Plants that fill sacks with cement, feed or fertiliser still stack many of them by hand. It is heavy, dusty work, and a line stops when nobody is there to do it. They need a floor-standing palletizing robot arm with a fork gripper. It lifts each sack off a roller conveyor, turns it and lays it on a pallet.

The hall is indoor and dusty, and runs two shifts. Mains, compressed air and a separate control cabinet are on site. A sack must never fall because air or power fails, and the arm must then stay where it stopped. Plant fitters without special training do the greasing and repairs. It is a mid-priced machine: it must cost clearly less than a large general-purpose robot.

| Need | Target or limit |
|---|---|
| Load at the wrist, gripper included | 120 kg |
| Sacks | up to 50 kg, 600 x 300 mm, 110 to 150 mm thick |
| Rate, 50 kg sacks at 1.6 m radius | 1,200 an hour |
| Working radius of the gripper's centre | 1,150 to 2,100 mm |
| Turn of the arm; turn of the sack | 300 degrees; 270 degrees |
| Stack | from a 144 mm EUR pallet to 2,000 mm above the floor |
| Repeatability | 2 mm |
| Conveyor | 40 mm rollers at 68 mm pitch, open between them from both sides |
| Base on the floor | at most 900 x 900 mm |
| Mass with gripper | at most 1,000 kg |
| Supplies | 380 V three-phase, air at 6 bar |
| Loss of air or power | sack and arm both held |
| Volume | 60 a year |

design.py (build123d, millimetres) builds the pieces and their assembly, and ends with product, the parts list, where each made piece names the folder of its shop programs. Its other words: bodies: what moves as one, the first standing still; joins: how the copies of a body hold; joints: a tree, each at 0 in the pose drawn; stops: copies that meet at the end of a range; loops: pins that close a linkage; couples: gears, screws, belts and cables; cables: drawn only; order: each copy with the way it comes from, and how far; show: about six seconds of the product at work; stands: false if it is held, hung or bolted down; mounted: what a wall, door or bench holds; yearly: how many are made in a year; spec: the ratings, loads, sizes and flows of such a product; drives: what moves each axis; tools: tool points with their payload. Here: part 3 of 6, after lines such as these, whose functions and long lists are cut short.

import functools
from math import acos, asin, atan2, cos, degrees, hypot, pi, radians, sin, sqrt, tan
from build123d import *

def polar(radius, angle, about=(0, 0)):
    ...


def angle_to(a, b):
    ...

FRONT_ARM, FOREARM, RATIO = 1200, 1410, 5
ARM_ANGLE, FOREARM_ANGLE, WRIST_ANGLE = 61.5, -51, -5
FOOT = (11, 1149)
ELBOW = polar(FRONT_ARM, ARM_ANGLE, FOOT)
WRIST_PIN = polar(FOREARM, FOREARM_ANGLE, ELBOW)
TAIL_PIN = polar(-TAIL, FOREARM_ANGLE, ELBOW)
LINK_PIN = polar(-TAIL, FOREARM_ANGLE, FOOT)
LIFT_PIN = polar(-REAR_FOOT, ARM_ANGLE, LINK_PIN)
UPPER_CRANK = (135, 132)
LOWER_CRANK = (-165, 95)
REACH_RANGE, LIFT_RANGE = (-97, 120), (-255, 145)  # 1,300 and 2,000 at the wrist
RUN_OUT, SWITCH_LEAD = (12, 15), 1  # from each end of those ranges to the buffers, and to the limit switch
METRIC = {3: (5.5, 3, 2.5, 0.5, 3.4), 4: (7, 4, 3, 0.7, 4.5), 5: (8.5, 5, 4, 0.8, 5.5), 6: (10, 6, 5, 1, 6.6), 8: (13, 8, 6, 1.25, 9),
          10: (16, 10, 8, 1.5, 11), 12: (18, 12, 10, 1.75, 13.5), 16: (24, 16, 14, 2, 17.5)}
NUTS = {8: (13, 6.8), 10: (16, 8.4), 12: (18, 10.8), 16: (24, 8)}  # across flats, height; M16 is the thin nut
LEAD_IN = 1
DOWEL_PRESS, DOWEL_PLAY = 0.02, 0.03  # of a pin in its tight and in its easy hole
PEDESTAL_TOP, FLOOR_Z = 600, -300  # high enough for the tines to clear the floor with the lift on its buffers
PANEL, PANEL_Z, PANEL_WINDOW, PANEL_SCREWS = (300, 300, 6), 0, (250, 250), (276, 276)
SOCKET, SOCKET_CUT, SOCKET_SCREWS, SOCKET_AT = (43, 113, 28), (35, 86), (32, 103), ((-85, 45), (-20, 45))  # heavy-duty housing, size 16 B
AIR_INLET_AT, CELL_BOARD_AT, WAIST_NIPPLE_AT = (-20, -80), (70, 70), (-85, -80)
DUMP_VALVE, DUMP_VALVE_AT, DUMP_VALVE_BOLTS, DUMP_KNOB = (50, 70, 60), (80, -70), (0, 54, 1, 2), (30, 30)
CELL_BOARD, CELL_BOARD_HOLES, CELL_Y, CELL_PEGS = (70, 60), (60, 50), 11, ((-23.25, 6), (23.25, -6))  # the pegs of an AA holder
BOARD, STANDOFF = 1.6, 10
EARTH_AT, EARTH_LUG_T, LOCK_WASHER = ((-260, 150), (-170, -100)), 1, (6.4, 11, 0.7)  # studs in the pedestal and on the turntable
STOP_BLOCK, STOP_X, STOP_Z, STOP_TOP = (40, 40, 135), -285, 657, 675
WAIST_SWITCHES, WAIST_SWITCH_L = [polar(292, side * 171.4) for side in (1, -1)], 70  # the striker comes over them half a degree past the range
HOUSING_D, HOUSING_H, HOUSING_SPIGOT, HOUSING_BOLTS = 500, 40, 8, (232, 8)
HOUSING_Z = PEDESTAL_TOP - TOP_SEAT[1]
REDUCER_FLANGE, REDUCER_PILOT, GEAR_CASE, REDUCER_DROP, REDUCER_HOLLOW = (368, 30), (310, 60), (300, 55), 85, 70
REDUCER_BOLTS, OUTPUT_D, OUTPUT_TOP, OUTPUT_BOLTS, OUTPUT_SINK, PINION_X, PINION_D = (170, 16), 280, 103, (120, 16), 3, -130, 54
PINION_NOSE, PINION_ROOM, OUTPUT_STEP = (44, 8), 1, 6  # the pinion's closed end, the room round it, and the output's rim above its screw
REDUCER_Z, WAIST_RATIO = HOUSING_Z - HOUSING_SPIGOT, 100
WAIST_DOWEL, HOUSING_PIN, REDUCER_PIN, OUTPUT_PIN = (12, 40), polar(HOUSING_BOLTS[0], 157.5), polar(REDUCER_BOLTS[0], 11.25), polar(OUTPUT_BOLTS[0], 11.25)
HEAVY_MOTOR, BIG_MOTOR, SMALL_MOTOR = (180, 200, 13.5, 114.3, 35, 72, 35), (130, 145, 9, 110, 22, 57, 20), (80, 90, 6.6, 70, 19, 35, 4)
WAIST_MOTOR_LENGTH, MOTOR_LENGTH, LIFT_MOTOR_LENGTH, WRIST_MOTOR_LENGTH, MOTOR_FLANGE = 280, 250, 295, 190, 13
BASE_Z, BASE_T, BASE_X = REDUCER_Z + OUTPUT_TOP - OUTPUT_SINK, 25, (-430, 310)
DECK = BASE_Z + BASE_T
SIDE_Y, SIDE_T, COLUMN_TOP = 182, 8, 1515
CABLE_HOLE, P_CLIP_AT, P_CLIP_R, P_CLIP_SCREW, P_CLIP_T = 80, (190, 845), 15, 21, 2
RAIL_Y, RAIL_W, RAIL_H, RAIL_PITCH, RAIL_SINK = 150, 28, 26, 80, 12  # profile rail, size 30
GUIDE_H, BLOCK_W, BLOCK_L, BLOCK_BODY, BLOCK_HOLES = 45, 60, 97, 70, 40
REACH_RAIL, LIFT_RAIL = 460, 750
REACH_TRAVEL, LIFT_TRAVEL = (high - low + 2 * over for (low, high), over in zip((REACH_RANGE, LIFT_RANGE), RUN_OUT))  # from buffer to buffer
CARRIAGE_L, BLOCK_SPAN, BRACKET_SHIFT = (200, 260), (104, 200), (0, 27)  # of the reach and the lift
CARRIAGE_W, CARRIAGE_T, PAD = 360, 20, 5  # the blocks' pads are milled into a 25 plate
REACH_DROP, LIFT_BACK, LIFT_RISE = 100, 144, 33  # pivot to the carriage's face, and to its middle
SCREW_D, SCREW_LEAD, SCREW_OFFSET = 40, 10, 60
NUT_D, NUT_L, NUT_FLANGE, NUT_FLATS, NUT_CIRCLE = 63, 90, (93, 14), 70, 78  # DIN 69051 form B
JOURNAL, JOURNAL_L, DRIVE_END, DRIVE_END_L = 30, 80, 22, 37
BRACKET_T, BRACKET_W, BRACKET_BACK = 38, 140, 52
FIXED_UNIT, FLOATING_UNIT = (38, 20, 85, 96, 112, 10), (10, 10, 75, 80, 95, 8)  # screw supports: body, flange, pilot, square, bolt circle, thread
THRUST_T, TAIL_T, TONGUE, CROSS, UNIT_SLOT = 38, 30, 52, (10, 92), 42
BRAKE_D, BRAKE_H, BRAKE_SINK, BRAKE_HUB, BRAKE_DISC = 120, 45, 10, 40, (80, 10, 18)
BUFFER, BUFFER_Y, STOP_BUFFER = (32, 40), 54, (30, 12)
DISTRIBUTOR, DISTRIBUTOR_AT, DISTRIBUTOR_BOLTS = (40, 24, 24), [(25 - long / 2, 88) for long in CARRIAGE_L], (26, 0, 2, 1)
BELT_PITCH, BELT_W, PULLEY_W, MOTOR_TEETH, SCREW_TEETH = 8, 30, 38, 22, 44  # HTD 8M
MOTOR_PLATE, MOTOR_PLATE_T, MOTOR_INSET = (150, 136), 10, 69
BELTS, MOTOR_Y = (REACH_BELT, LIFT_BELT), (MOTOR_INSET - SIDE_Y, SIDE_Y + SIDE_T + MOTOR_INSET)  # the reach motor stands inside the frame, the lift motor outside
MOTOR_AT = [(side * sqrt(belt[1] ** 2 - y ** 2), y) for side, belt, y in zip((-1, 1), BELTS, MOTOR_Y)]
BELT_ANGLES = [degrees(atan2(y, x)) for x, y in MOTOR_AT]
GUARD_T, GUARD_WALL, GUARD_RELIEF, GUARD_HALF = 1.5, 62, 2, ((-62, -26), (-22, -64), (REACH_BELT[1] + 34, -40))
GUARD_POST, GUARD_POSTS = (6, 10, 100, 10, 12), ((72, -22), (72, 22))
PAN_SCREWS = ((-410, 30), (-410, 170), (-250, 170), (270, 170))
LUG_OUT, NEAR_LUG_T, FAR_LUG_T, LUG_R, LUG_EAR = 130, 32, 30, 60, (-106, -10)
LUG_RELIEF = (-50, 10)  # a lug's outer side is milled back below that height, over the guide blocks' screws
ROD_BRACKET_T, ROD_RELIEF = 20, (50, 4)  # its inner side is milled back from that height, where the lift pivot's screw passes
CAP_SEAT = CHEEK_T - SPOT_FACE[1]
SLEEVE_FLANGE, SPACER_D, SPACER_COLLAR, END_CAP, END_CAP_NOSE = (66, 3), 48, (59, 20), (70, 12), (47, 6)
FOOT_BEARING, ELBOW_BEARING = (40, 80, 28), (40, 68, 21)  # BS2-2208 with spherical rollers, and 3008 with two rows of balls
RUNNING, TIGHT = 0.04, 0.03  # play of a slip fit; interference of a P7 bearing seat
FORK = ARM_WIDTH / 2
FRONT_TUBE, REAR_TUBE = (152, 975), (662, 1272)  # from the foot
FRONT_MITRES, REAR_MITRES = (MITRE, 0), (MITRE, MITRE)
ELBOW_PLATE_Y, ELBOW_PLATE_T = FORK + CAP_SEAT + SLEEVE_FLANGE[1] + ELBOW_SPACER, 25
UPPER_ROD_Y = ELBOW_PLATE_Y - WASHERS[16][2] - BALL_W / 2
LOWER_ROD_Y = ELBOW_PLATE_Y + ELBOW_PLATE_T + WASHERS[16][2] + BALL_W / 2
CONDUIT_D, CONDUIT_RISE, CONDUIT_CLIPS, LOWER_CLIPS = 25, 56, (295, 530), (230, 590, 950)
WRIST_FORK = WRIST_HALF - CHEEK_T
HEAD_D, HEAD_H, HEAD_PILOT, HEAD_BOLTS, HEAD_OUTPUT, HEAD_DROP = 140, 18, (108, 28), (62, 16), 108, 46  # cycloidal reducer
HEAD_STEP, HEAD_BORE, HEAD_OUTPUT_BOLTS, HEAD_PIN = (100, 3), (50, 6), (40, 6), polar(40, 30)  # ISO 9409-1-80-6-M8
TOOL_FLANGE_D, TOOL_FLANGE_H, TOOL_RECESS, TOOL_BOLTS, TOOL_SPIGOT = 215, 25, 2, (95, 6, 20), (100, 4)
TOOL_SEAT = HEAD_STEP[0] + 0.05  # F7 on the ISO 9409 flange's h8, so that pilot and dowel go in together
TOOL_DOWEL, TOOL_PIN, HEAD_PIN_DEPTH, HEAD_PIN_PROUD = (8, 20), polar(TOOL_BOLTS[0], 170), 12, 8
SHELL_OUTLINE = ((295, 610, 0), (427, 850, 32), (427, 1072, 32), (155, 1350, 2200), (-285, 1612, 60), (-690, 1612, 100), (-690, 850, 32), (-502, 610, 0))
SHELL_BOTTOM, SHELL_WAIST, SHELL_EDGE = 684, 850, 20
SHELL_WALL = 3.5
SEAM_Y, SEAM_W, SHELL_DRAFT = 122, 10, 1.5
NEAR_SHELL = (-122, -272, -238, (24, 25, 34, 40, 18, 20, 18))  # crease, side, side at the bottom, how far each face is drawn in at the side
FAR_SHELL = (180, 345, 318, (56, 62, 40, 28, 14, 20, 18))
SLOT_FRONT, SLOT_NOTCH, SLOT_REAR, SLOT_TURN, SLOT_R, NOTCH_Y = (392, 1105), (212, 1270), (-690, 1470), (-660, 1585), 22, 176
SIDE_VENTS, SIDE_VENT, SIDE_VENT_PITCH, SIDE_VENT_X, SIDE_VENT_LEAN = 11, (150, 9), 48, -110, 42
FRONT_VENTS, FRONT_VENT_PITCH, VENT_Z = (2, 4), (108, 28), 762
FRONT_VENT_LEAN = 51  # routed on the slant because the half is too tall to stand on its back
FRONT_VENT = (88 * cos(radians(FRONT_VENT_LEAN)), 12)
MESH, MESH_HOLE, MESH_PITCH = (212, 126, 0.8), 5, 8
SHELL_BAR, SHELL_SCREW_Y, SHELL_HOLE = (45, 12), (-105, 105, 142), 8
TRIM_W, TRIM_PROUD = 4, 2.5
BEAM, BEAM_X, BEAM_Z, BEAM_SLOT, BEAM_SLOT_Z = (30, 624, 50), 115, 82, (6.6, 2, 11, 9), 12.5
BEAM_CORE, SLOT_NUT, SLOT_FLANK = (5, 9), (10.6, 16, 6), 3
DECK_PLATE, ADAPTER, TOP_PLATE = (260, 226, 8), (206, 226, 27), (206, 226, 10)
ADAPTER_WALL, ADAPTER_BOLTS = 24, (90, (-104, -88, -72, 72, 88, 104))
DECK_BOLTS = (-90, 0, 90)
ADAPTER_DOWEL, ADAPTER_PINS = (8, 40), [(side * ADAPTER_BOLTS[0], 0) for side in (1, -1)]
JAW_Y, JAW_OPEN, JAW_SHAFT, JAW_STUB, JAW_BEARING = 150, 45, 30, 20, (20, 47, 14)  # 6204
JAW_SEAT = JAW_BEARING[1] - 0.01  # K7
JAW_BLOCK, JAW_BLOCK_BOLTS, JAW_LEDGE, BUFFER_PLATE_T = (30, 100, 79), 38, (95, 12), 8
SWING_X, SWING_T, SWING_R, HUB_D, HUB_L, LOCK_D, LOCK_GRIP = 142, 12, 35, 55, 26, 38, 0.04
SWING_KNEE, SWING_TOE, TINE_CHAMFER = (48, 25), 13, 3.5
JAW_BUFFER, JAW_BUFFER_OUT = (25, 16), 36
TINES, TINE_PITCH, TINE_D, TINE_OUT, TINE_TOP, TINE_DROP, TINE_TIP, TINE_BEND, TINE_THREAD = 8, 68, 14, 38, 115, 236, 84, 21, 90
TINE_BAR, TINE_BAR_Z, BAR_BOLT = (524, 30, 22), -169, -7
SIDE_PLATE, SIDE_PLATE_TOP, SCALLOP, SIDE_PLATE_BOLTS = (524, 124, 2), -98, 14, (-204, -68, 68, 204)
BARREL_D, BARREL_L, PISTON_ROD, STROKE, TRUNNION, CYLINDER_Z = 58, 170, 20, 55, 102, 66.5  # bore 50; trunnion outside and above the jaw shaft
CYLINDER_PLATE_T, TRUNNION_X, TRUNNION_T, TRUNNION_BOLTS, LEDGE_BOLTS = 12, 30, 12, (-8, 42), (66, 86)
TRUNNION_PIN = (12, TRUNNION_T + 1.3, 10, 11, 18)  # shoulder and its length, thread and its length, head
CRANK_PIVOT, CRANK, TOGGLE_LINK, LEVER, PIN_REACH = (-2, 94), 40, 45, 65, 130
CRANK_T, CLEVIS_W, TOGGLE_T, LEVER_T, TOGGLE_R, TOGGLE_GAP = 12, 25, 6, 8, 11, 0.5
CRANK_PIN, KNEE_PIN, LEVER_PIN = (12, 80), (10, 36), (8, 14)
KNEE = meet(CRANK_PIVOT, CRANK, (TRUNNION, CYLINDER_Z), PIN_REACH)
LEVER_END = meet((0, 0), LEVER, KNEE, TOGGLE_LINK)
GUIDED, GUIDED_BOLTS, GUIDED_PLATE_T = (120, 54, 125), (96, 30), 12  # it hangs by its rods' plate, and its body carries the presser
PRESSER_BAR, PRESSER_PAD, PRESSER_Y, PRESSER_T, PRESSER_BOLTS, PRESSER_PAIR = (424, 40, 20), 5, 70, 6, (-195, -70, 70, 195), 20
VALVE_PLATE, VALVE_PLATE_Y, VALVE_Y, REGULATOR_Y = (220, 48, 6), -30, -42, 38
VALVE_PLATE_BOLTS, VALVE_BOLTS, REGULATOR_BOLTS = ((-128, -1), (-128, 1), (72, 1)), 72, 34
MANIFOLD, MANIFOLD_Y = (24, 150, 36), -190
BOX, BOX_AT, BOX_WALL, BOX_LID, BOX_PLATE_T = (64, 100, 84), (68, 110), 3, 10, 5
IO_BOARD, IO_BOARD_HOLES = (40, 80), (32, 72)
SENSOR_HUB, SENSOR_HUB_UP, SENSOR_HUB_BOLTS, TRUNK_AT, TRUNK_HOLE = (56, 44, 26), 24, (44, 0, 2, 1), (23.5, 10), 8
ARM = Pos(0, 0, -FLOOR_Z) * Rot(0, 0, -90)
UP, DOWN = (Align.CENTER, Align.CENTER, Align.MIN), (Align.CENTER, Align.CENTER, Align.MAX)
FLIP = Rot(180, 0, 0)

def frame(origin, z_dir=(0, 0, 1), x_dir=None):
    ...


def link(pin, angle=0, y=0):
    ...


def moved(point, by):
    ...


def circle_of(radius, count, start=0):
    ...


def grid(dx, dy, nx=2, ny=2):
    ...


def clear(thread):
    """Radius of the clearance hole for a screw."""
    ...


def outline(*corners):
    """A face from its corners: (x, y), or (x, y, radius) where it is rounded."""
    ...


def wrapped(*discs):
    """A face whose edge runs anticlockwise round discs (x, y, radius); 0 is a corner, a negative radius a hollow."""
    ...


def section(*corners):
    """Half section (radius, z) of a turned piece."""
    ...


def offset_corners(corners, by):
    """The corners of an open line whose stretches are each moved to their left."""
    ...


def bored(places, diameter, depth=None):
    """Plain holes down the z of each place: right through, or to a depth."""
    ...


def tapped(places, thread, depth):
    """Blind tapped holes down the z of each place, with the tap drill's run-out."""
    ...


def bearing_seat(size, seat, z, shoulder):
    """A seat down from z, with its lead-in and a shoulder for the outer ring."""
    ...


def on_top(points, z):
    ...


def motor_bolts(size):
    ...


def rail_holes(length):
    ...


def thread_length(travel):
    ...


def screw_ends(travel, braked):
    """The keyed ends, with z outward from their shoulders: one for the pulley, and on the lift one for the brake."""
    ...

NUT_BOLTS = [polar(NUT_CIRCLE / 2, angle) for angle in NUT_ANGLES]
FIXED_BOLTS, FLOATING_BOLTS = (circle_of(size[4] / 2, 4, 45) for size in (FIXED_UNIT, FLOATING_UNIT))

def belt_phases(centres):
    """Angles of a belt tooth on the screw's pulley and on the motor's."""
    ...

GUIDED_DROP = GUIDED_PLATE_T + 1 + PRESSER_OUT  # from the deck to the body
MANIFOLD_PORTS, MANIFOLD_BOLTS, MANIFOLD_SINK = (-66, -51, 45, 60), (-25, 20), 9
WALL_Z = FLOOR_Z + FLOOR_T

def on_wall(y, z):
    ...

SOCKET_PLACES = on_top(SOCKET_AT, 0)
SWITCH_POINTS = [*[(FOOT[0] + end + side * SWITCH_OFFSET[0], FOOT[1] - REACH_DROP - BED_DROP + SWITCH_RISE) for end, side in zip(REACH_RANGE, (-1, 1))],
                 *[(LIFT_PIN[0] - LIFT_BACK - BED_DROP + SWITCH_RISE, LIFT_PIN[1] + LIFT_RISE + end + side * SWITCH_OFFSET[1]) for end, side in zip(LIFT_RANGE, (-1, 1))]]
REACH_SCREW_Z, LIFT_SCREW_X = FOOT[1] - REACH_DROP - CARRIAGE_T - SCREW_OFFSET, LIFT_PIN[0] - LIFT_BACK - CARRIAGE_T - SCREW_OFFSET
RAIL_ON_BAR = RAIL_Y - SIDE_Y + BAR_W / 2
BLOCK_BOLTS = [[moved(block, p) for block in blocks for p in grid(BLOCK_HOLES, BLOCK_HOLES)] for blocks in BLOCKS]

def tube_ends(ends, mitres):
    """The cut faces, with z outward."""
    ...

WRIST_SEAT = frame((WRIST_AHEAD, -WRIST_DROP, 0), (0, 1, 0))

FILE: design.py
def make_tool_flange():
    rim, spigot = TOOL_FLANGE_D / 2, TOOL_SPIGOT[0] / 2 - RUNNING / 2
    with BuildPart() as flange:
        revolve(section((15, -TOOL_SPIGOT[1]), (spigot - LEAD_IN, -TOOL_SPIGOT[1]), (spigot, LEAD_IN - TOOL_SPIGOT[1]), (spigot, 0), (rim, 0), (rim, TOOL_FLANGE_H, 3),
                        (TOOL_SEAT / 2, TOOL_FLANGE_H), (TOOL_SEAT / 2, TOOL_FLANGE_H - TOOL_RECESS), (15, TOOL_FLANGE_H - TOOL_RECESS)))
        bored(on_top(circle_of(*TOOL_BOLTS), 0), METRIC[10][4])
        bored(on_top(circle_of(*HEAD_OUTPUT_BOLTS), 0), METRIC[8][4])
        bored([Pos(*HEAD_PIN)], TOOL_DOWEL[0] - DOWEL_PRESS)  # this dowel is pressed in here, and slides into the wrist's output
        bored([Pos(*TOOL_PIN)], TOOL_DOWEL[0] + DOWEL_PLAY)
    return flange.part


# ---------------------------------------------------------------- Gripper frame
ADAPTER_HOLES = [(side * ADAPTER_BOLTS[0], y) for side in (1, -1) for y in ADAPTER_BOLTS[1]]
DECK_HOLES = [(side * BEAM_X, y) for side in (1, -1) for y in DECK_BOLTS]


def make_tool_plate():
    with BuildPart() as plate:
        with BuildSketch():
            RectangleRounded(*TOP_PLATE[:2], 4)
        extrude(amount=TOP_PLATE[2])
        Hole(TOOL_SPIGOT[0] / 2)
        bored(on_top(circle_of(*TOOL_BOLTS), 0), 10)
        bored([Pos(*TOOL_PIN)], TOOL_DOWEL[0] - DOWEL_PRESS)
        bored(on_top(ADAPTER_PINS, 0), ADAPTER_DOWEL[0] + DOWEL_PLAY)
        bored(on_top(ADAPTER_HOLES, 0), METRIC[8][4])
    return plate.part


def make_adapter():
    with BuildPart() as block:
        with BuildSketch():
            RectangleRounded(*ADAPTER[:2], 4)
            RectangleRounded(ADAPTER[0] - 2 * ADAPTER_WALL, ADAPTER[1] - ADAPTER_WALL, 12, mode=Mode.SUBTRACT)
        extrude(amount=ADAPTER[2])
        bored(on_top(ADAPTER_HOLES, 0), METRIC[8][4])
        bored(on_top(circle_of(TOOL_BOLTS[0], 2, TOOL_BOLTS[2]), 0), METRIC[10][4])  # room for two of the flange's screws
        bored(on_top(ADAPTER_PINS, 0), ADAPTER_DOWEL[0] - DOWEL_PRESS)
    return block.part


def make_deck_plate():
    with BuildPart() as plate:
        with BuildSketch():
            RectangleRounded(*DECK_PLATE[:2], 4)
            with Locations((0, 68), (0, -68)):
                RectangleRounded(120, 50, 15, mode=Mode.SUBTRACT)
        extrude(amount=DECK_PLATE[2])
        bored(on_top(ADAPTER_HOLES, 0), 8)
        bored(on_top(ADAPTER_PINS, 0), ADAPTER_DOWEL[0] + DOWEL_PLAY)
        bored(on_top(DECK_HOLES, 0), METRIC[6][4])
        bored(on_top(grid(*GUIDED_BOLTS), 0), METRIC[8][4])
    return plate.part

def beam_section():
    mouth, lip, wide, deep = BEAM_SLOT
    slot = [(mouth / 2, 1), (mouth / 2, -lip), (wide / 2, -lip), (wide / 2, -lip - SLOT_FLANK), (mouth / 2, -deep)]
    places = [Pos(0, BEAM[2] / 2), *[Pos(BEAM[0] / 2, z) * Rot(0, 0, -90) for z in (BEAM_SLOT_Z, -BEAM_SLOT_Z)]]
    with BuildSketch() as profile:
        RectangleRounded(BEAM[0], BEAM[2], 2)
        with Locations(*places, *[Rot(0, 0, 180) * place for place in places]):
            add(outline(*slot, *[(-x, y) for x, y in slot[::-1]]), mode=Mode.SUBTRACT)
        with Locations((0, BEAM_CORE[1]), (0, -BEAM_CORE[1])):
            Circle(BEAM_CORE[0] / 2, mode=Mode.SUBTRACT)
        RectangleRounded(BEAM[0] - 7, 8, 1.5, mode=Mode.SUBTRACT)
    return profile.sketch


def make_far_beam():
    with BuildPart() as beam:
        extrude(beam_section(), amount=BEAM[1] / 2, both=True)
    return beam.part


def make_near_beam():
    with BuildPart() as beam:
        add(make_far_beam())
        bored([Pos(0, y, BEAM[1] / 2) for y in (BEAM_CORE[1], -BEAM_CORE[1])], 6, 15)
    return beam.part


BLOCK_TOP = BEAM_Z - BEAM[2] / 2 - BUFFER_PLATE_T
BLOCK_FOOT, BLOCK_GRIP = BLOCK_TOP - JAW_BLOCK[2], 29


def jaw_block(hand):
    """x outward from the shaft for the right hand, y up; the bearing goes in from the top, which faces the other block."""
    half = JAW_BLOCK[1] / 2
    corners = [(-half, BLOCK_FOOT, 4), (half, BLOCK_FOOT, 4), (half, -6, 7), (JAW_LEDGE[0], -6, 2), (*JAW_LEDGE, 2), (half, JAW_LEDGE[1], 7), (half, BLOCK_TOP), (-half, BLOCK_TOP)]
    with BuildPart() as block:
        extrude(outline(*[(hand * c[0], *c[1:]) for c in corners]), amount=JAW_BLOCK[0])
        bearing_seat(JAW_BEARING, JAW_SEAT, JAW_BLOCK[0], 3)
        with Locations(*[frame((x, BLOCK_FOOT, JAW_BLOCK[0] / 2), (0, -1, 0)) for x in (JAW_BLOCK_BOLTS, -JAW_BLOCK_BOLTS)]):
            CounterBoreHole(clear(6), 5.5, JAW_BLOCK[2] - BLOCK_GRIP)
        bored([frame((hand * x, JAW_LEDGE[1], JAW_BLOCK[0] / 2), (0, 1, 0)) for x in LEDGE_BOLTS], 6, JAW_LEDGE[1] + 6)
    return block.part


def make_right_block():
    return jaw_block(1)


def make_left_block():
    return jaw_block(-1)


BUFFER_X = SWING_X + SWING_T / 2


def make_buffer_plate():
    half, inner = JAW_BLOCK[1] / 2, BEAM_X - BEAM[0] / 2
    with BuildPart() as plate:
        extrude(outline((inner, -half), (BEAM_X + 20, -half, 3), (BEAM_X + 20, 0, 6), (BUFFER_X + 18, 16, 6), (BUFFER_X + 18, half + 6, 6), (inner, half + 6)), amount=BUFFER_PLATE_T)
        bored([Pos(BEAM_X, y) for y in (JAW_BLOCK_BOLTS, -JAW_BLOCK_BOLTS)], METRIC[6][4])
        bored([Pos(BUFFER_X, JAW_BUFFER_OUT)], METRIC[10][4])
    return plate.part


LEDGE_HOLES = [(side * BEAM_X, y) for side in (1, -1) for y in LEDGE_BOLTS]
TRUNNION_HOLES = [(side * (TRUNNION_X + TRUNNION_T / 2), TRUNNION - x) for side in (1, -1) for x in TRUNNION_BOLTS]
TRUNNION_DROP = CYLINDER_Z - JAW_LEDGE[1] - CYLINDER_PLATE_T


def make_cylinder_plate():
    half = [(TRUNNION_X - 1.5, 72, 4), (TRUNNION_X - 1.5, 44, 2), (50, 44, 3), (50, 57, 3), (BEAM_X + 15, 57, 2), (BEAM_X + 15, JAW_LEDGE[0], 2), (56, JAW_LEDGE[0], 10), (56, 132, 8)]
    with BuildPart() as plate:
        extrude(outline(*half, *[(-c[0], *c[1:]) for c in half[::-1]]), amount=CYLINDER_PLATE_T)
        bored(on_top(LEDGE_HOLES + TRUNNION_HOLES, 0), METRIC[6][4])
    return plate.part


def make_trunnion_bracket():
    pivot = (TRUNNION - CRANK_PIVOT[0], CRANK_PIVOT[1] - CYLINDER_Z)
    with BuildPart() as bracket:
        extrude(wrapped((-22, -TRUNNION_DROP, 0), (54, -TRUNNION_DROP, 0), (74, -6, -12), (*pivot, 12), (-18, 14, 4)), amount=TRUNNION_T)
        Hole((TRUNNION_PIN[0] + DOWEL_PLAY) / 2)
        bored([Pos(*pivot)], CRANK_PIN[0] - DOWEL_PRESS)
        tapped([frame((x, -TRUNNION_DROP, TRUNNION_T / 2), (0, -1, 0)) for x in TRUNNION_BOLTS], 6, 16)
    return bracket.part


# ---------------------------------------------------------------- Jaws: x outward, y up, as when they are shut
JAW_SHOULDER = BEAM_X - JAW_BLOCK[0] / 2


def make_jaw_shaft():
    stub, end = JAW_STUB / 2, SWING_X + HUB_L
    half = [(JAW_SHAFT / 2, JAW_SHOULDER - 2), (JAW_SHAFT / 2 - 2, JAW_SHOULDER), (stub, JAW_SHOULDER), (stub, end - LEAD_IN), (stub - LEAD_IN, end), (0, end)]
    with BuildPart() as axle:
        revolve(section(*half, *[(r, -z) for r, z in half[::-1]]))
    return axle.part


def make_lever():
    with BuildPart() as lever:
        extrude(wrapped((0, 0, 26), (LEVER, 0, 12)), amount=LEVER_T)
        Hole(JAW_SHAFT / 2 + 0.15)
        bored([Pos(LEVER, 0)], LEVER_PIN[0] - DOWEL_PRESS)
    return lever.part


def toggle_bar(length, thickness, *holes):
    with BuildPart() as bar:  # bronze, which runs on the hardened pins
        extrude(wrapped((0, 0, TOGGLE_R), (length, 0, TOGGLE_R)), amount=thickness)
        for x, diameter in zip((0, length), holes):
            bored([Pos(x, 0)], diameter)
    return bar.part


def make_toggle_crank():
    return toggle_bar(CRANK, CRANK_T, CRANK_PIN[0] + DOWEL_PLAY, KNEE_PIN[0] + DOWEL_PLAY)


def make_toggle_link():
    return toggle_bar(TOGGLE_LINK, TOGGLE_T, KNEE_PIN[0] - DOWEL_PRESS, LEVER_PIN[0] + DOWEL_PLAY)


BAR_TOP, BAR_IN, BAR_OUT = TINE_BAR_Z + TINE_BAR[2] / 2, TINE_OUT - TINE_BAR[1] / 2, TINE_OUT + TINE_BAR[1] / 2


def make_swing_arm():
    knee, toe, heel = polar(SWING_KNEE[0], -JAW_OPEN, polar(SWING_R - SWING_KNEE[1], 90 - JAW_OPEN)), BAR_OUT + SWING_TOE, BAR_TOP - TINE_BAR[2] + 2
    with BuildPart() as arm:
        extrude(wrapped((0, 0, SWING_R), (BAR_IN - 12, -52, -12), (BAR_IN, BAR_TOP, 0), (BAR_OUT, BAR_TOP, 0), (BAR_OUT, heel, 0), (toe - 3, heel + 3, 3), (toe - 7, -134, 7), (BAR_OUT + 6, -119, -5),
                        (*knee, SWING_KNEE[1])), amount=SWING_T)
        Hole(HUB_D / 2 + 0.15)
        tapped([frame((TINE_OUT + BAR_BOLT, BAR_TOP, SWING_T / 2), (0, -1, 0))], 6, 16)
        bored([frame((toe, TINE_BAR_Z, SWING_T / 2), (1, 0, 0))], METRIC[6][4], SWING_TOE)
    return arm.part


def make_swing_hub():
    with BuildPart() as hub:
        revolve(section((LOCK_D / 2, 0), (HUB_D / 2, 0), (HUB_D / 2, HUB_L, 3), (LOCK_D / 2, HUB_L)))
    return hub.part


TINE_ROW = [x for x, _ in grid(TINE_PITCH, 0, TINES, 1)]


def make_tine_bar():
    with BuildPart() as bar:  # y outward
        Box(*TINE_BAR)
        bored([Pos(x, 0) for x in TINE_ROW], 12.5)
        bored([Pos(x, BAR_BOLT) for x in (BUFFER_X, -BUFFER_X)], METRIC[6][4])
        tapped([frame((x, TINE_BAR[1] / 2, 0), (0, 1, 0)) for x in (BUFFER_X, -BUFFER_X)], 6, 14)
        tapped([frame((x, -TINE_BAR[1] / 2, 0), (0, -1, 0)) for x in SIDE_PLATE_BOLTS], 5, 12)
        bored([frame((x, 0, 0), (0, 1, 0)) for x in SIDE_PLATE_BOLTS[::3]], 4.2)  # the outer two are drilled right through
    return bar.part


def make_tine():
    with BuildPart() as tine:  # cold-drawn rod
        with BuildLine() as path:
            FilletPolyline((TINE_OUT, -TINE_TOP - TINE_THREAD), (TINE_OUT, -TINE_DROP), (-TINE_TIP, -TINE_DROP), radius=TINE_BEND)
        with BuildSketch(Plane(path.line @ 0, z_dir=path.line % 0)):
            Circle(TINE_D / 2)
        sweep()
        chamfer(tine.faces().sort_by(Axis.X)[0].edges(), TINE_CHAMFER)
        with Locations(frame((TINE_OUT, -TINE_TOP, 0), (0, 1, 0))):
            Cylinder(6, TINE_THREAD, align=DOWN)
    return tine.part


def make_jaw_plate():
    long, high, thick = SIDE_PLATE
    low = SIDE_PLATE_TOP - high
    waves = [disc for x in TINE_ROW for disc in ((x, low + 16, 16), (x + TINE_PITCH / 2, low + SCALLOP - 16, -16))][:-1]
    with BuildPart() as plate:
        extrude(wrapped((-long / 2, low + 20, 0), *waves, (long / 2, low + 20, 0), (long / 2 - 3, SIDE_PLATE_TOP - 3, 3), (3 - long / 2, SIDE_PLATE_TOP - 3, 3)), amount=thick)
        bored([Pos(x, TINE_BAR_Z) for x in SIDE_PLATE_BOLTS], METRIC[5][4])
    return plate.part


# ---------------------------------------------------------------- Presser and fittings
PRESSER_BAR_HOLES = [(x, side * PRESSER_PAIR / 2) for x in PRESSER_BOLTS for side in (1, -1)]
PRESSER_HOLES = [moved(p, (0, side * PRESSER_Y)) for side in (1, -1) for p in PRESSER_BAR_HOLES]


def make_presser_plate():
    end, edge, inner = PRESSER_BAR[0] / 2 - 5, PRESSER_Y + PRESSER_BAR[1] / 2, PRESSER_Y - PRESSER_BAR[1] / 2
    half = [(end, -edge, 3), (end, -inner, 3), (70, -inner, 12), (70, inner, 12), (end, inner, 3), (end, edge, 3)]
    with BuildPart() as plate:
        extrude(outline(*half, *[(-c[0], -c[1], c[2]) for c in half]), amount=PRESSER_T)
        bored(on_top(PRESSER_HOLES, 0), METRIC[6][4])
        bored(on_top(grid(*GUIDED_BOLTS), 0), METRIC[8][4])
    return plate.part


def make_presser_bar():
    with BuildPart() as bar:
        Box(*PRESSER_BAR, align=DOWN)
        tapped(on_top(PRESSER_BAR_HOLES, 0), 6, 12)
    return bar.part


def make_presser_pad():
    with BuildPart() as pad:  # rubber, which keeps the sack from sliding along the jaws
        Box(*PRESSER_BAR[:2], PRESSER_PAD, align=DOWN)
    return pad.part


VALVE_HOLES = [(VALVE_Y + x, BEAM_SLOT_Z) for x, _ in grid(VALVE_BOLTS, 0, 2, 1)]
REGULATOR_HOLES = [(REGULATOR_Y + x, BEAM_SLOT_Z) for x, _ in grid(REGULATOR_BOLTS, 0, 2, 1)]
VALVE_PLATE_HOLES = [(y, side * BEAM_SLOT_Z) for y, side in VALVE_PLATE_BOLTS]


def make_valve_plate():
    with BuildPart() as plate:
        with BuildSketch():
            with Locations((VALVE_PLATE_Y, 0)):
                RectangleRounded(*VALVE_PLATE[:2], 4)
        extrude(amount=VALVE_PLATE[2])
        bored(on_top(VALVE_PLATE_HOLES, 0), METRIC[6][4])
        bored(on_top(VALVE_HOLES + REGULATOR_HOLES, 0), 4)
    return plate.part


BOX_PLATE_HOLES = [(BOX_AT[0] - BEAM_X, BEAM_Z - BOX_AT[1] + y) for y in (BEAM_CORE[1], -BEAM_CORE[1])]


def make_box_plate():
    beam, low, top = BOX_AT[0] - BEAM_X - BEAM[0] / 2, BEAM_Z - BEAM[2] / 2 - BOX_AT[1], BEAM_Z + BEAM[2] / 2 - BOX_AT[1]
    with BuildPart() as plate:
        extrude(outline((beam, low, 2), (BOX[0] / 2, low, 4), (BOX[0] / 2, BOX[1] / 2, 4), (-BOX[0] / 2, BOX[1] / 2, 4), (-BOX[0] / 2, top, 3), (beam, top, 2)), amount=BOX_PLATE_T)
        bored(on_top(BOX_PLATE_HOLES, 0), METRIC[6][4])
        bored(on_top(grid(*IO_BOARD_HOLES), 0), 3)
        bored([Pos(x, SENSOR_HUB_UP) for x, _ in grid(*SENSOR_HUB_BOLTS)], 4)
        bored([Pos(*TRUNK_AT)], TRUNK_HOLE)
    return plate.part


# ---------------------------------------------------------------- Shell
def shell_section(y, insets, wall):
    corners = offset_corners(SHELL_OUTLINE, [d + wall for d in insets])
    return Plane.XZ.offset(-y) * outline(*[(*p, c[2] - wall) if c[2] else p for p, c in zip(corners, SHELL_OUTLINE)])


def drawn_in(y):
    """How far the draft has drawn the shell in at y."""
    return abs(y - SEAM_Y) * tan(radians(SHELL_DRAFT))


def shell_skirt(half):
    """The leaning lower side of a half, with z outward."""
    _, side, low, _ = half
    out = Vector(0, SHELL_WAIST - SHELL_BOTTOM, -abs(side - low)) if side > 0 else Vector(0, SHELL_BOTTOM - SHELL_WAIST, -abs(side - low))
    return Plane((0, side, SHELL_WAIST), (1 if side < 0 else -1, 0, 0), out)


@functools.cache
def shell_body(half, wall):
    """The solid form of a half, from the seam outward; with a wall, the room inside it."""
    crease, side, _, insets = half
    out, faces = (1 if side > 0 else -1), len(SHELL_OUTLINE) - 1
    slopes = [(inset - drawn_in(crease)) / abs(side - crease) for inset in insets]
    insets = [inset + wall * (hypot(1, slope) - slope - 1) for inset, slope in zip(insets, slopes)]
    with BuildPart() as body:
        loft([shell_section(SEAM_Y, [0] * faces, wall), shell_section(crease - wall / 4 * (half is FAR_SHELL), [drawn_in(crease)] * faces, wall), shell_section(side - out * wall, insets, wall)], ruled=True)
        skirt = shell_skirt(half).offset(-wall)
        split(bisect_by=skirt, keep=Keep.BOTTOM)
        rim = [e for e in body.edges() if e.center().Z > SHELL_BOTTOM and all(abs(p.Y - side + out * wall) < 0.01 or abs(skirt.to_local_coords(p).Z) < 0.01 for p in (e @ 0, e @ 0.5, e @ 1))]
        fillet(rim, SHELL_EDGE - wall)
    return body.part


def shell_face(face, z, y=None, wall=0):
    """A place on a face of the shell's middle band, z outward and x across the robot; without y, on the seam's outline."""
    a, b = SHELL_OUTLINE[face], SHELL_OUTLINE[face + 1]
    out = Vector(b[1] - a[1], 0, a[0] - b[0]).normalized()
    plane = Plane((a[0] + (b[0] - a[0]) * (z - a[1]) / (b[1] - a[1]), 0, z), (0, 1, 0), out).location
    if y is None:
        return plane * Pos(0, 0, -wall)
    return plane * Pos(y, 0, -drawn_in(y) - wall) * Rot(0, SHELL_DRAFT if y > SEAM_Y else -SHELL_DRAFT, 0)


SHELL_BARS = ((0, 705), (2, 1092), (5, 1330), (5, 885))  # face and height of each bar
SHELL_SCREWS = [(face, z, y) for face, z in SHELL_BARS for y in SHELL_SCREW_Y if (face, y) != (0, SHELL_SCREW_Y[0])]
SLOPE_VIEW, TOP_VIEW, REAR_VIEW = (frame((0, 0, 0), z_dir, (0, 1, 0)) for z_dir in ((0.6, 0, 0.8), (0, 0, 1), (-1, 0, 0)))
FRONT_VIEW = Rot(0, 0, FRONT_VENT_LEAN) * frame((0, 0, 0), (1, 0, 0), (0, 1, 0))


def slot_windows(half, inset=0):
    """The arm slot on the slope, on top and at the back: view, corners in that view, and how far from the origin it begins."""
    def along(view, x, z):
        return (view.inverse() * Pos(x, 0, z)).position.Y
    edge, past, front = (NEAR_SHELL[0] + inset, SEAM_Y + 5, SLOT_FRONT) if half is NEAR_SHELL else (NOTCH_Y - inset, SEAM_Y - 5, SLOT_NOTCH)
    crest, windows = SHELL_OUTLINE[4][:2], []
    for view, a, b, radius, start in ((SLOPE_VIEW, front, moved(crest, (-40, 0)), SLOT_R, 900), (TOP_VIEW, crest, SLOT_TURN, 0, 900), (REAR_VIEW, SLOT_REAR, SLOT_TURN, SLOT_R, 600)):
        end, on = along(view, *a), along(view, *b)
        if radius:
            end, radius = end + (inset if on > end else -inset), radius - inset
        windows.append((view, ((past, end), (edge, end, radius), (edge, on), (past, on)), start))
    return windows


def slot_cutters(half, inset=0):
    return [extrude(view * Pos(0, 0, start) * outline(*corners), amount=900, mode=Mode.PRIVATE) for view, corners, start in slot_windows(half, inset)]


def trim_at_seam(half):
    near = half is NEAR_SHELL
    split(bisect_by=Plane.XZ.offset(-SEAM_Y + (SEAM_W if near else -SEAM_W) / 2), keep=Keep.TOP if near else Keep.BOTTOM)


def side_vents(half):
    lean = -SIDE_VENT_LEAN if half is NEAR_SHELL else SIDE_VENT_LEAN
    middle = SIDE_VENT_X if half is NEAR_SHELL else -SIDE_VENT_X
    return [shell_skirt(half).location * Pos(middle + x, VENT_Z - SHELL_WAIST) * Rot(0, 0, lean) for x, _ in grid(SIDE_VENT_PITCH, 0, SIDE_VENTS, 1)]


FRONT_VENT_PLACES = [Pos(shell_face(0, VENT_Z + up, y).position) * FRONT_VIEW for y, up in grid(*FRONT_VENT_PITCH, *FRONT_VENTS)]


def shell_half(half):
    near = half is NEAR_SHELL
    with BuildPart() as shell:
        add(shell_body(half, 0))
        add(shell_body(half, SHELL_WALL), mode=Mode.SUBTRACT)
        split(bisect_by=Plane.XY.offset(SHELL_BOTTOM))
        trim_at_seam(half)
        for cutter in slot_cutters(half):
            add(cutter, mode=Mode.SUBTRACT)
        with BuildSketch(*side_vents(half)):
            SlotOverall(*SIDE_VENT)
        extrude(amount=10, both=True, mode=Mode.SUBTRACT)
        if near:
            with BuildSketch(*FRONT_VENT_PLACES):
                SlotOverall(*FRONT_VENT)
            extrude(amount=55, both=True, mode=Mode.SUBTRACT)
        bored([shell_face(face, z, y) * Pos(0, 0, 5) for face, z, y in SHELL_SCREWS if (y < SEAM_Y) == near], SHELL_HOLE, 15)
    return shell.part


def make_near_shell():
    return shell_half(NEAR_SHELL)


def make_far_shell():
    return shell_half(FAR_SHELL)


def make_edge_trim(half):
    slot = slot_cutters(half)
    with BuildPart() as trim:  # round the arm slot; its channel, which grips the shell's edge, is left out
        add(shell_body(half, -TRIM_PROUD))
        add(shell_body(half, SHELL_WALL), mode=Mode.SUBTRACT)
        add(slot[0] + slot[1:], mode=Mode.INTERSECT)
        for cutter in slot_cutters(half, TRIM_W):
            add(cutter, mode=Mode.SUBTRACT)
        trim_at_seam(half)
    return trim.part


def make_shell_bar():
    depth, thick = SHELL_BAR
    end = SIDE_Y + SIDE_T
    with BuildPart() as bar:
        extrude(outline((-end, -depth), (end, -depth), (end, -depth + 15), *[(y, -drawn_in(y)) for y in (160, SEAM_Y, -118)], (-end, -depth + 15)), amount=thick)
        tapped([Pos(y, SHELL_WALL - drawn_in(y), thick / 2) * Rot(0, 0, SHELL_DRAFT if y < SEAM_Y else -SHELL_DRAFT) * Rot(-90, 0, 0) * Pos(0, 0, 0.1 - SHELL_WALL) for y in SHELL_SCREW_Y], 6, 16)
    return bar.part


def seam_strip(low, high, front):
    """Rubber strip between the halves: the wall's section, standing a little proud."""
    with BuildPart() as seam:
        with BuildSketch():
            add(Plane.XZ.offset(-SEAM_Y).to_local_coords(shell_section(SEAM_Y, [0] * 7, -TRIM_PROUD)))
            add(Plane.XZ.offset(-SEAM_Y).to_local_coords(shell_section(SEAM_Y, [0] * 7, SHELL_WALL)), mode=Mode.SUBTRACT)
            with Locations((200 if front else -200, low)):
                Rectangle(800, high - low, align=(Align.MIN if front else Align.MAX, Align.MIN), mode=Mode.INTERSECT)
        extrude(amount=SEAM_W)
    return seam.part


def make_front_seam():
    return seam_strip(SHELL_BOTTOM, SLOT_NOTCH[1] - 8, True)


def make_rear_seam():
    return seam_strip(SHELL_BOTTOM, SLOT_REAR[1], False)


def make_vent_mesh():
    across, high = (int((size - 12) / MESH_PITCH) for size in MESH[:2])
    with BuildPart() as mesh:
        holes = [Wire.make_circle(MESH_HOLE / 2, Plane((*p, 0))) for p in grid(MESH_PITCH, MESH_PITCH, across, high)]
        extrude(Face(Wire.make_rect(*MESH[:2]), holes), amount=MESH[2], dir=(0, 0, 1))
    return mesh.part


# ---------------------------------------------------------------- Where things stand
def spread(place, points, z=0, turn=Pos()):
    return [place * Pos(*p, z) * turn for p in points]


def each(places, *moves):
    return [place * move for place in places for move in moves]


def lifted(places, z):
    return each(places, Pos(0, 0, z))


TOP, HOUSING, REDUCER = (ARM * Pos(0, 0, z) for z in (PEDESTAL_TOP, HOUSING_Z, REDUCER_Z))
FRONT_WALL, REAR_WALL = ARM * Pos(0, 0, WALL_Z), ARM * Rot(0, 0, 180) * Pos(0, 0, WALL_Z)
PANEL_AT = REAR_WALL * on_wall(0, PANEL_Z)
SOCKETS = lifted([PANEL_AT * place for place in SOCKET_PLACES], PANEL[2])
CELL_AT, DUMP_AT = PANEL_AT * Pos(*CELL_BOARD_AT) * FLIP, PANEL_AT * Pos(*DUMP_VALVE_AT)
STOP_FACES = [ARM * frame((STOP_X, side * STOP_BLOCK[1] / 2, STOP_Z), (0, side, 0)) for side in (1, -1)]
WAIST_MOTOR = REDUCER * Pos(PINION_X, 0, -REDUCER_DROP) * Rot(0, 0, 90)
WAIST_PINION = WAIST_MOTOR * Pos(0, 0, HEAVY_MOTOR[6])
WAIST_DOWELS = lifted([REDUCER * Pos(*REDUCER_PIN), ARM * Pos(*OUTPUT_PIN, DECK - WAIST_DOWEL[1] / 2), HOUSING * Pos(*HOUSING_PIN, 3)], -WAIST_DOWEL[1] / 2)
WAIST_STOPS = spread(TOP, WAIST_SWITCHES)
EARTHS = [ARM * Pos(*point, z) for point, z in zip(EARTH_AT, (WALL_Z, DECK))]
SHELL_SEATS = [ARM * shell_face(*screw) for screw in SHELL_SCREWS]

# Slides: z along the screw from its driven end, x toward the carriage
SEAT = FIXED_UNIT[0] - THRUST_T  # from the screw's shoulder back to its thrust plate
NUT_HOME = BUFFER[1] - SEAT
NUT_AT = (NUT_HOME + RUN_OUT[0] + REACH_RANGE[1], NUT_HOME + RUN_OUT[1] - LIFT_RANGE[0])
CARRIAGE_AT = [z + BRACKET_T / 2 + shift for z, shift in zip(NUT_AT, BRACKET_SHIFT)]
TRAVELS, RAILS = (REACH_TRAVEL, LIFT_TRAVEL), (REACH_RAIL, LIFT_RAIL)
SLIDES = (ARM * frame((FOOT[0] + CARRIAGE_AT[0], 0, REACH_SCREW_Z), (-1, 0, 0), (0, 0, 1)), ARM * Pos(LIFT_SCREW_X, 0, LIFT_PIN[1] + LIFT_RISE - CARRIAGE_AT[1]))
FACING = frame((0, 0, 0), (1, 0, 0), (0, 0, 1))
RAIL_BEDS = [slide * Pos(SCREW_OFFSET - GUIDE_H, y, NUT_HOME + BRACKET_T / 2 + shift + travel / 2) * FACING * Rot(0, 0, 180 * (y > 0))
             for slide, shift, travel in zip(SLIDES, BRACKET_SHIFT, TRAVELS) for y in (-RAIL_Y, RAIL_Y)]
RAIL_BARS = each(RAIL_BEDS, Pos(0, -RAIL_ON_BAR))
CARRIAGES = [slide * Pos(SCREW_OFFSET, 0, z) * FACING for slide, z in zip(SLIDES, CARRIAGE_AT)]
DISTRIBUTORS = [carriage * Pos(*point, -PAD) for carriage, point in zip(CARRIAGES, DISTRIBUTOR_AT)]
NIPPLES = [*lifted(DISTRIBUTORS, PAD + CARRIAGE_T), PANEL_AT * Pos(*WAIST_NIPPLE_AT, PANEL[2])]
BALL_NUTS = [slide * Pos(0, 0, z) for slide, z in zip(SLIDES, NUT_AT)]
FIXED_ENDS = lifted(SLIDES, -FIXED_UNIT[0])
FLOATING_ENDS = [slide * Pos(0, 0, thread_length(travel) + FLOATING_UNIT[0]) * FLIP for slide, travel in zip(SLIDES, TRAVELS)]
TAIL_PLATES = [slide * Pos(0, 0, thread_length(travel) + FLOATING_UNIT[0] - TAIL_T) for slide, travel in zip(SLIDES, TRAVELS)]
BRAKE_END = screw_ends(LIFT_TRAVEL, True)[1]
BRAKE = SLIDES[1] * BRAKE_END
STOP_PLATES = [(fixed * Pos(0, 0, THRUST_T), Pos()) for fixed in FIXED_ENDS], [(tail, FLIP) for tail in TAIL_PLATES]
BUFFERS = [plate * Pos(0, y) * turn for end in STOP_PLATES for plate, turn in end for y in (BUFFER_Y, -BUFFER_Y)]
SWITCHES = [link(point, 0, -SIDE_Y - SIDE_T) for point in SWITCH_POINTS]
P_CLIP = ARM * frame((P_CLIP_AT[0], SIDE_Y + SIDE_T, P_CLIP_AT[1]), (0, 1, 0), (0, 0, 1))
BELT_Z = -JOURNAL_L - PULLEY_W / 2
MOTOR_Z = -JOURNAL_L + BIG_MOTOR[6]
MOTOR_SEATS = [slide * Pos(*p, MOTOR_Z) for slide, p in zip(SLIDES, MOTOR_AT)]
MOTORS = [seat * Rot(0, 0, turn) * FLIP for seat, turn in zip(MOTOR_SEATS, (90, 0))]
GUARD_FEET = spread(FIXED_ENDS[0] * Rot(0, 0, BELT_ANGLES[0]), GUARD_POSTS, 0, FLIP)
GUARD = FIXED_ENDS[0] * Rot(0, 0, BELT_ANGLES[0]) * Pos(0, 0, -GUARD_POST[2] - GUARD_T)
PANS = (ARM * Pos(0, 0, BASE_Z) * FLIP, ARM * Pos(0, 0, BASE_Z - GUARD_T))
GUARD_SCREWS = [*spread(GUARD, GUARD_POSTS, 0, FLIP), *spread(PANS[0], PAN_SCREWS, GUARD_T), *spread(PANS[1], PAN_SCREWS, 0, FLIP)]
MOTOR_NUTS = [p for motor in MOTORS for p in spread(motor, motor_bolts(BIG_MOTOR), MOTOR_PLATE_T)]
SCREWS = [slide * Rot(0, 0, angle + belt_phases(belt[1])[0]) for slide, angle, belt in zip(SLIDES, BELT_ANGLES, BELTS)]
ROTORS = [seat * Rot(0, 0, angle + belt_phases(belt[1])[1]) * FLIP for seat, angle, belt in zip(MOTOR_SEATS, BELT_ANGLES, BELTS)]
PULLEY_ENDS = [*each(SCREWS, Pos(0, 0, BELT_Z - PULLEY_W / 2) * FLIP), *lifted(ROTORS, BIG_MOTOR[6] + PULLEY_W), SCREWS[1] * BRAKE_END * Pos(0, 0, PULLEY_W)]
LUGS = (link(FOOT, 0, NEAR_LUG_T - LUG_OUT), link(FOOT, 0, LUG_OUT - FAR_LUG_T) * Rot(0, 180, 0))
LUG_FACES = [lug * Pos(0, 0, thickness) for lug, thickness in zip(LUGS, (NEAR_LUG_T, FAR_LUG_T))]

ROD_BRACKET = link(FOOT, 0, LUG_OUT - LUG_RELIEF[1] + ROD_BRACKET_T)

# Links and pivots
FRONT, REAR, FORE = link(FOOT, ARM_ANGLE), link(LIFT_PIN, ARM_ANGLE), link(ELBOW, FOREARM_ANGLE)
SHORT, WRIST = link(LINK_PIN, FOREARM_ANGLE), link(WRIST_PIN)
PIVOTS = ((LIFT_PIN, FORK), (LINK_PIN, FORK), (TAIL_PIN, FORK), (WRIST_PIN, WRIST_FORK), (ELBOW, FORK), (FOOT, FORK))
FORK_SIDES = [link(pin) * side * Pos(0, 0, fork) for pin, fork in PIVOTS for side in (Pos(), FLIP)]
CHEEK_SIDES = lifted(FORK_SIDES, CAP_SEAT)
CAPS, SLEEVES = CHEEK_SIDES[:9], CHEEK_SIDES[9:]
SPACERS = lifted(SLEEVES, SLEEVE_FLANGE[1])
ARM_ENDS = [arm * end for arm, tube, mitres in ((FRONT, FRONT_TUBE, FRONT_MITRES), (REAR, REAR_TUBE, REAR_MITRES)) for end in tube_ends(tube, mitres)]
ELBOW_RINGS = link(ELBOW, 0, ELBOW_PLATE_Y) * FLIP
FOOT_BEARINGS = lifted(LUG_FACES, -FOOT_BEARING[2])
END_CAPS = [ELBOW_RINGS * Pos(0, 0, ELBOW_BEARING[2]), *LUG_FACES]
CHEEKS = (Pos(0, 0, FORK), FLIP * Pos(0, 0, FORK))
RODS = (link(moved(ELBOW, UPPER_CRANK), FOREARM_ANGLE, UPPER_ROD_Y), link(moved(FOOT, LOWER_CRANK), ARM_ANGLE, LOWER_ROD_Y))
ROD_ENDS = [place for rod, length in zip(RODS, (FOREARM, FRONT_ARM)) for place in (rod, rod * Pos(length, 0) * Rot(0, 0, 180))]
ROD_HEADS = [ROD_ENDS[0], *each(ROD_ENDS[1:], FLIP)]  # z toward the bolt's head
ALONG = frame((0, 0, 0), (1, 0, 0))
CLIPS = [rod * Pos(x, 0) * ALONG * Rot(0, 0, -90) for rod, row in zip(RODS, (CONDUIT_CLIPS, LOWER_CLIPS)) for x in row]
ARCH_AT = WRIST * Pos(*UPPER_CRANK)

# Wrist and gripper
HEAD = WRIST * WRIST_SEAT
WRIST_MOTOR = HEAD * Pos(0, 0, HEAD_PILOT[1]) * FLIP
WRIST_PINION = WRIST_MOTOR * Pos(0, 0, SMALL_MOTOR[6])
TOOL = HEAD * Rot(0, 0, WRIST_ANGLE) * Pos(0, 0, TOOL_RECESS - HEAD_DROP - TOOL_FLANGE_H)
TOOL_DOWELS = [TOOL * Pos(*HEAD_PIN, TOOL_FLANGE_H - TOOL_RECESS + HEAD_PIN_PROUD - TOOL_DOWEL[1]), TOOL * Pos(*TOOL_PIN, -TOP_PLATE[2])]
BEAM_TOP = BEAM_Z + BEAM[2] / 2
GRIPPER = TOOL * Pos(0, 0, -TOP_PLATE[2] - ADAPTER[2] - DECK_PLATE[2] - BEAM_TOP)
DECK_AT = GRIPPER * Pos(0, 0, BEAM_TOP)
BEAMS = [GRIPPER * frame((x, 0, BEAM_Z), (0, 1, 0), (-1, 0, 0)) for x in (BEAM_X, -BEAM_X)]
BEAM_ENDS = [BEAMS[0] * FLIP * Pos(0, 0, BEAM[1] / 2), *each(BEAMS[1:], Pos(0, 0, BEAM[1] / 2), FLIP * Pos(0, 0, BEAM[1] / 2))]
SIDES = [GRIPPER * Rot(0, 0, turn) * Pos(0, JAW_Y) for turn in (180, 0)]  # y outward
PROFILE = frame((0, 0, 0), (1, 0, 0))  # x outward, y up
JAWS = each(SIDES, PROFILE * Rot(0, 0, JAW_OPEN))
RIGHT_BLOCKS = each(SIDES, PROFILE * Pos(0, 0, -BEAM_X - JAW_BLOCK[0] / 2))
LEFT_BLOCKS = each(SIDES, PROFILE * Rot(0, 180, 0) * Pos(0, 0, -BEAM_X - JAW_BLOCK[0] / 2))
JAW_BEARINGS = lifted([RIGHT_BLOCKS[0], LEFT_BLOCKS[0], RIGHT_BLOCKS[1], LEFT_BLOCKS[1]], JAW_BLOCK[0] - JAW_BEARING[2])
BLOCK_POINTS = grid(2 * BEAM_X, 2 * JAW_BLOCK_BOLTS)
JAW_BUFFERS = each(SIDES, *[Pos(x, JAW_BUFFER_OUT, BLOCK_TOP) * FLIP for x in (BUFFER_X, -BUFFER_X)])
TILT = angle_to(KNEE, (TRUNNION, CYLINDER_Z))
TRUNNIONS = each(SIDES, frame((0, TRUNNION, CYLINDER_Z), (0, -1, 0)))
CYLINDERS = each(TRUNNIONS, Rot(TILT, 0, 0))
CRANKS = each(SIDES, PROFILE * Pos(*CRANK_PIVOT) * Rot(0, 0, angle_to(CRANK_PIVOT, KNEE)))
KNEES = each(SIDES, PROFILE * Pos(*KNEE) * Rot(0, 0, angle_to(KNEE, LEVER_END)))
LEVER_ENDS = each(KNEES, Pos(TOGGLE_LINK, 0))
LINK_Z = CLEVIS_W / 2 + TOGGLE_GAP
LEVERS = each(SIDES, *[PROFILE * Rot(0, 0, angle_to((0, 0), LEVER_END)) * side * Pos(0, 0, LINK_Z + TOGGLE_T + TOGGLE_GAP) for side in (Pos(), FLIP)])
LEVER_PINS = each(LEVERS, Pos(LEVER, 0, LEVER_T - LEVER_PIN[1]))
HUBS = each(JAWS, Pos(0, 0, SWING_X), FLIP * Pos(0, 0, SWING_X))
TINE_BARS = each(JAWS, frame((TINE_OUT, TINE_BAR_Z, 0), (0, 1, 0), (0, 0, 1)))
JAW_PLATES = each(JAWS, frame((BAR_IN, 0, 0), (-1, 0, 0), (0, 0, 1)))
TINE_NUTS = [bar * Pos(x, 0) * side * Pos(0, 0, TINE_BAR[2] / 2 + k * NUTS[12][1]) for side in (Pos(), FLIP) for k in (0, 1) for bar in TINE_BARS for x in TINE_ROW]
PRESSER = DECK_AT * Pos(0, 0, -GUIDED_DROP)
PRESSER_AT = PRESSER * Pos(0, 0, -GUIDED[2] - PRESSER_T)
PRESSER_BARS = spread(PRESSER_AT, grid(0, 2 * PRESSER_Y, 1, 2))
VALVES = GRIPPER * frame((BEAM_X + BEAM[0] / 2, 0, BEAM_Z), (1, 0, 0))
REGULATOR = VALVES * Pos(REGULATOR_Y, BEAM_SLOT_Z, VALVE_PLATE[2])
MANIFOLD_AT = DECK_AT * Pos(-BEAM_X, MANIFOLD_Y)
BOX_PLATE = GRIPPER * frame((BOX_AT[0], BEAM[1] / 2, BOX_AT[1]), (0, 1, 0), (-1, 0, 0))
BOX_BACK, SENSOR_AT = BOX_PLATE * Pos(0, 0, BOX_PLATE_T), BOX_PLATE * Pos(0, SENSOR_HUB_UP) * FLIP
IO_AT = BOX_BACK * Pos(0, 0, BOX_WALL + STANDOFF)
SLOT_NUTS = [*spread(DECK_AT, DECK_HOLES, -BEAM_SLOT[1]), *spread(MANIFOLD_AT, [(0, y) for y in MANIFOLD_BOLTS], -BEAM_SLOT[1]),
             *spread(VALVES, VALVE_PLATE_HOLES, -BEAM_SLOT[1], Rot(0, 0, 90)), *[p for side in SIDES for p in spread(side, BLOCK_POINTS, BEAM_Z - BEAM[2] / 2 + BEAM_SLOT[1], FLIP)]]

# Socket screws: thread, length, and where each head bears. Above the pedestal, screws and plain nuts are set with thread locker
CAP_SCREWS = {
    "Panel screw": (6, 12, spread(PANEL_AT, grid(*PANEL_SCREWS), PANEL[2])),
    "Earth screw": (6, 12, lifted(EARTHS, EARTH_LUG_T + LOCK_WASHER[2])),
    "Socket screw": (4, 10, [p for socket in SOCKETS for p in spread(socket, grid(*SOCKET_SCREWS), 4)]),
    "Board screw": (3, 6, [*spread(CELL_AT, grid(*CELL_BOARD_HOLES), STANDOFF + BOARD), *spread(IO_AT, grid(*IO_BOARD_HOLES), BOARD)]),
    "Dump valve screw": (6, 16, spread(DUMP_AT, grid(*DUMP_VALVE_BOLTS), PANEL[2])),
    "Housing screw": (12, 60, spread(HOUSING, circle_of(*HOUSING_BOLTS), HOUSING_H)),
    "Reducer screw": (12, 70, spread(HOUSING, circle_of(*REDUCER_BOLTS), HOUSING_H)),
    "Waist motor screw": (12, 35, spread(WAIST_MOTOR, motor_bolts(HEAVY_MOTOR), -MOTOR_FLANGE, FLIP)),
    "Waist pinion screw": (8, 20, lifted([WAIST_PINION], PULLEY_W + PINION_NOSE[1])),  # set with thread locker
    "Frame screw": (12, 45, spread(ARM, circle_of(*OUTPUT_BOLTS), DECK)),
    **{f"{axis} rail screw": (8, 30, [p for bed in RAIL_BEDS[2 * k:2 * k + 2] for p in spread(bed, rail_holes(RAILS[k]), RAIL_H - RAIL_SINK)]) for k, axis in enumerate(("Reach", "Lift"))},
    "Block screw": (8, 30, [p for carriage, bolts in zip(CARRIAGES, BLOCK_BOLTS) for p in spread(carriage, bolts, CARRIAGE_T)]),
    "Distributor screw": (6, 35, [p for block in DISTRIBUTORS for p in spread(block, grid(*DISTRIBUTOR_BOLTS), PAD + CARRIAGE_T)]),
    "Nut screw": (8, 30, [p for nut in BALL_NUTS for p in spread(nut, NUT_BOLTS, -NUT_FLANGE[1], FLIP)]),
    "Fixed support screw": (10, 40, [p for end in FIXED_ENDS for p in spread(end, FIXED_BOLTS, -FIXED_UNIT[1], FLIP)]),
    "Floating support screw": (8, 25, spread(FLOATING_ENDS[0], FLOATING_BOLTS, -FLOATING_UNIT[1], FLIP)),
    "Brake screw": (8, 60, spread(BRAKE, FLOATING_BOLTS, BRAKE_H - BRAKE_SINK)),
    "Motor screw": (8, 35, [p for motor in MOTORS for p in spread(motor, motor_bolts(BIG_MOTOR), -MOTOR_FLANGE, FLIP)]),
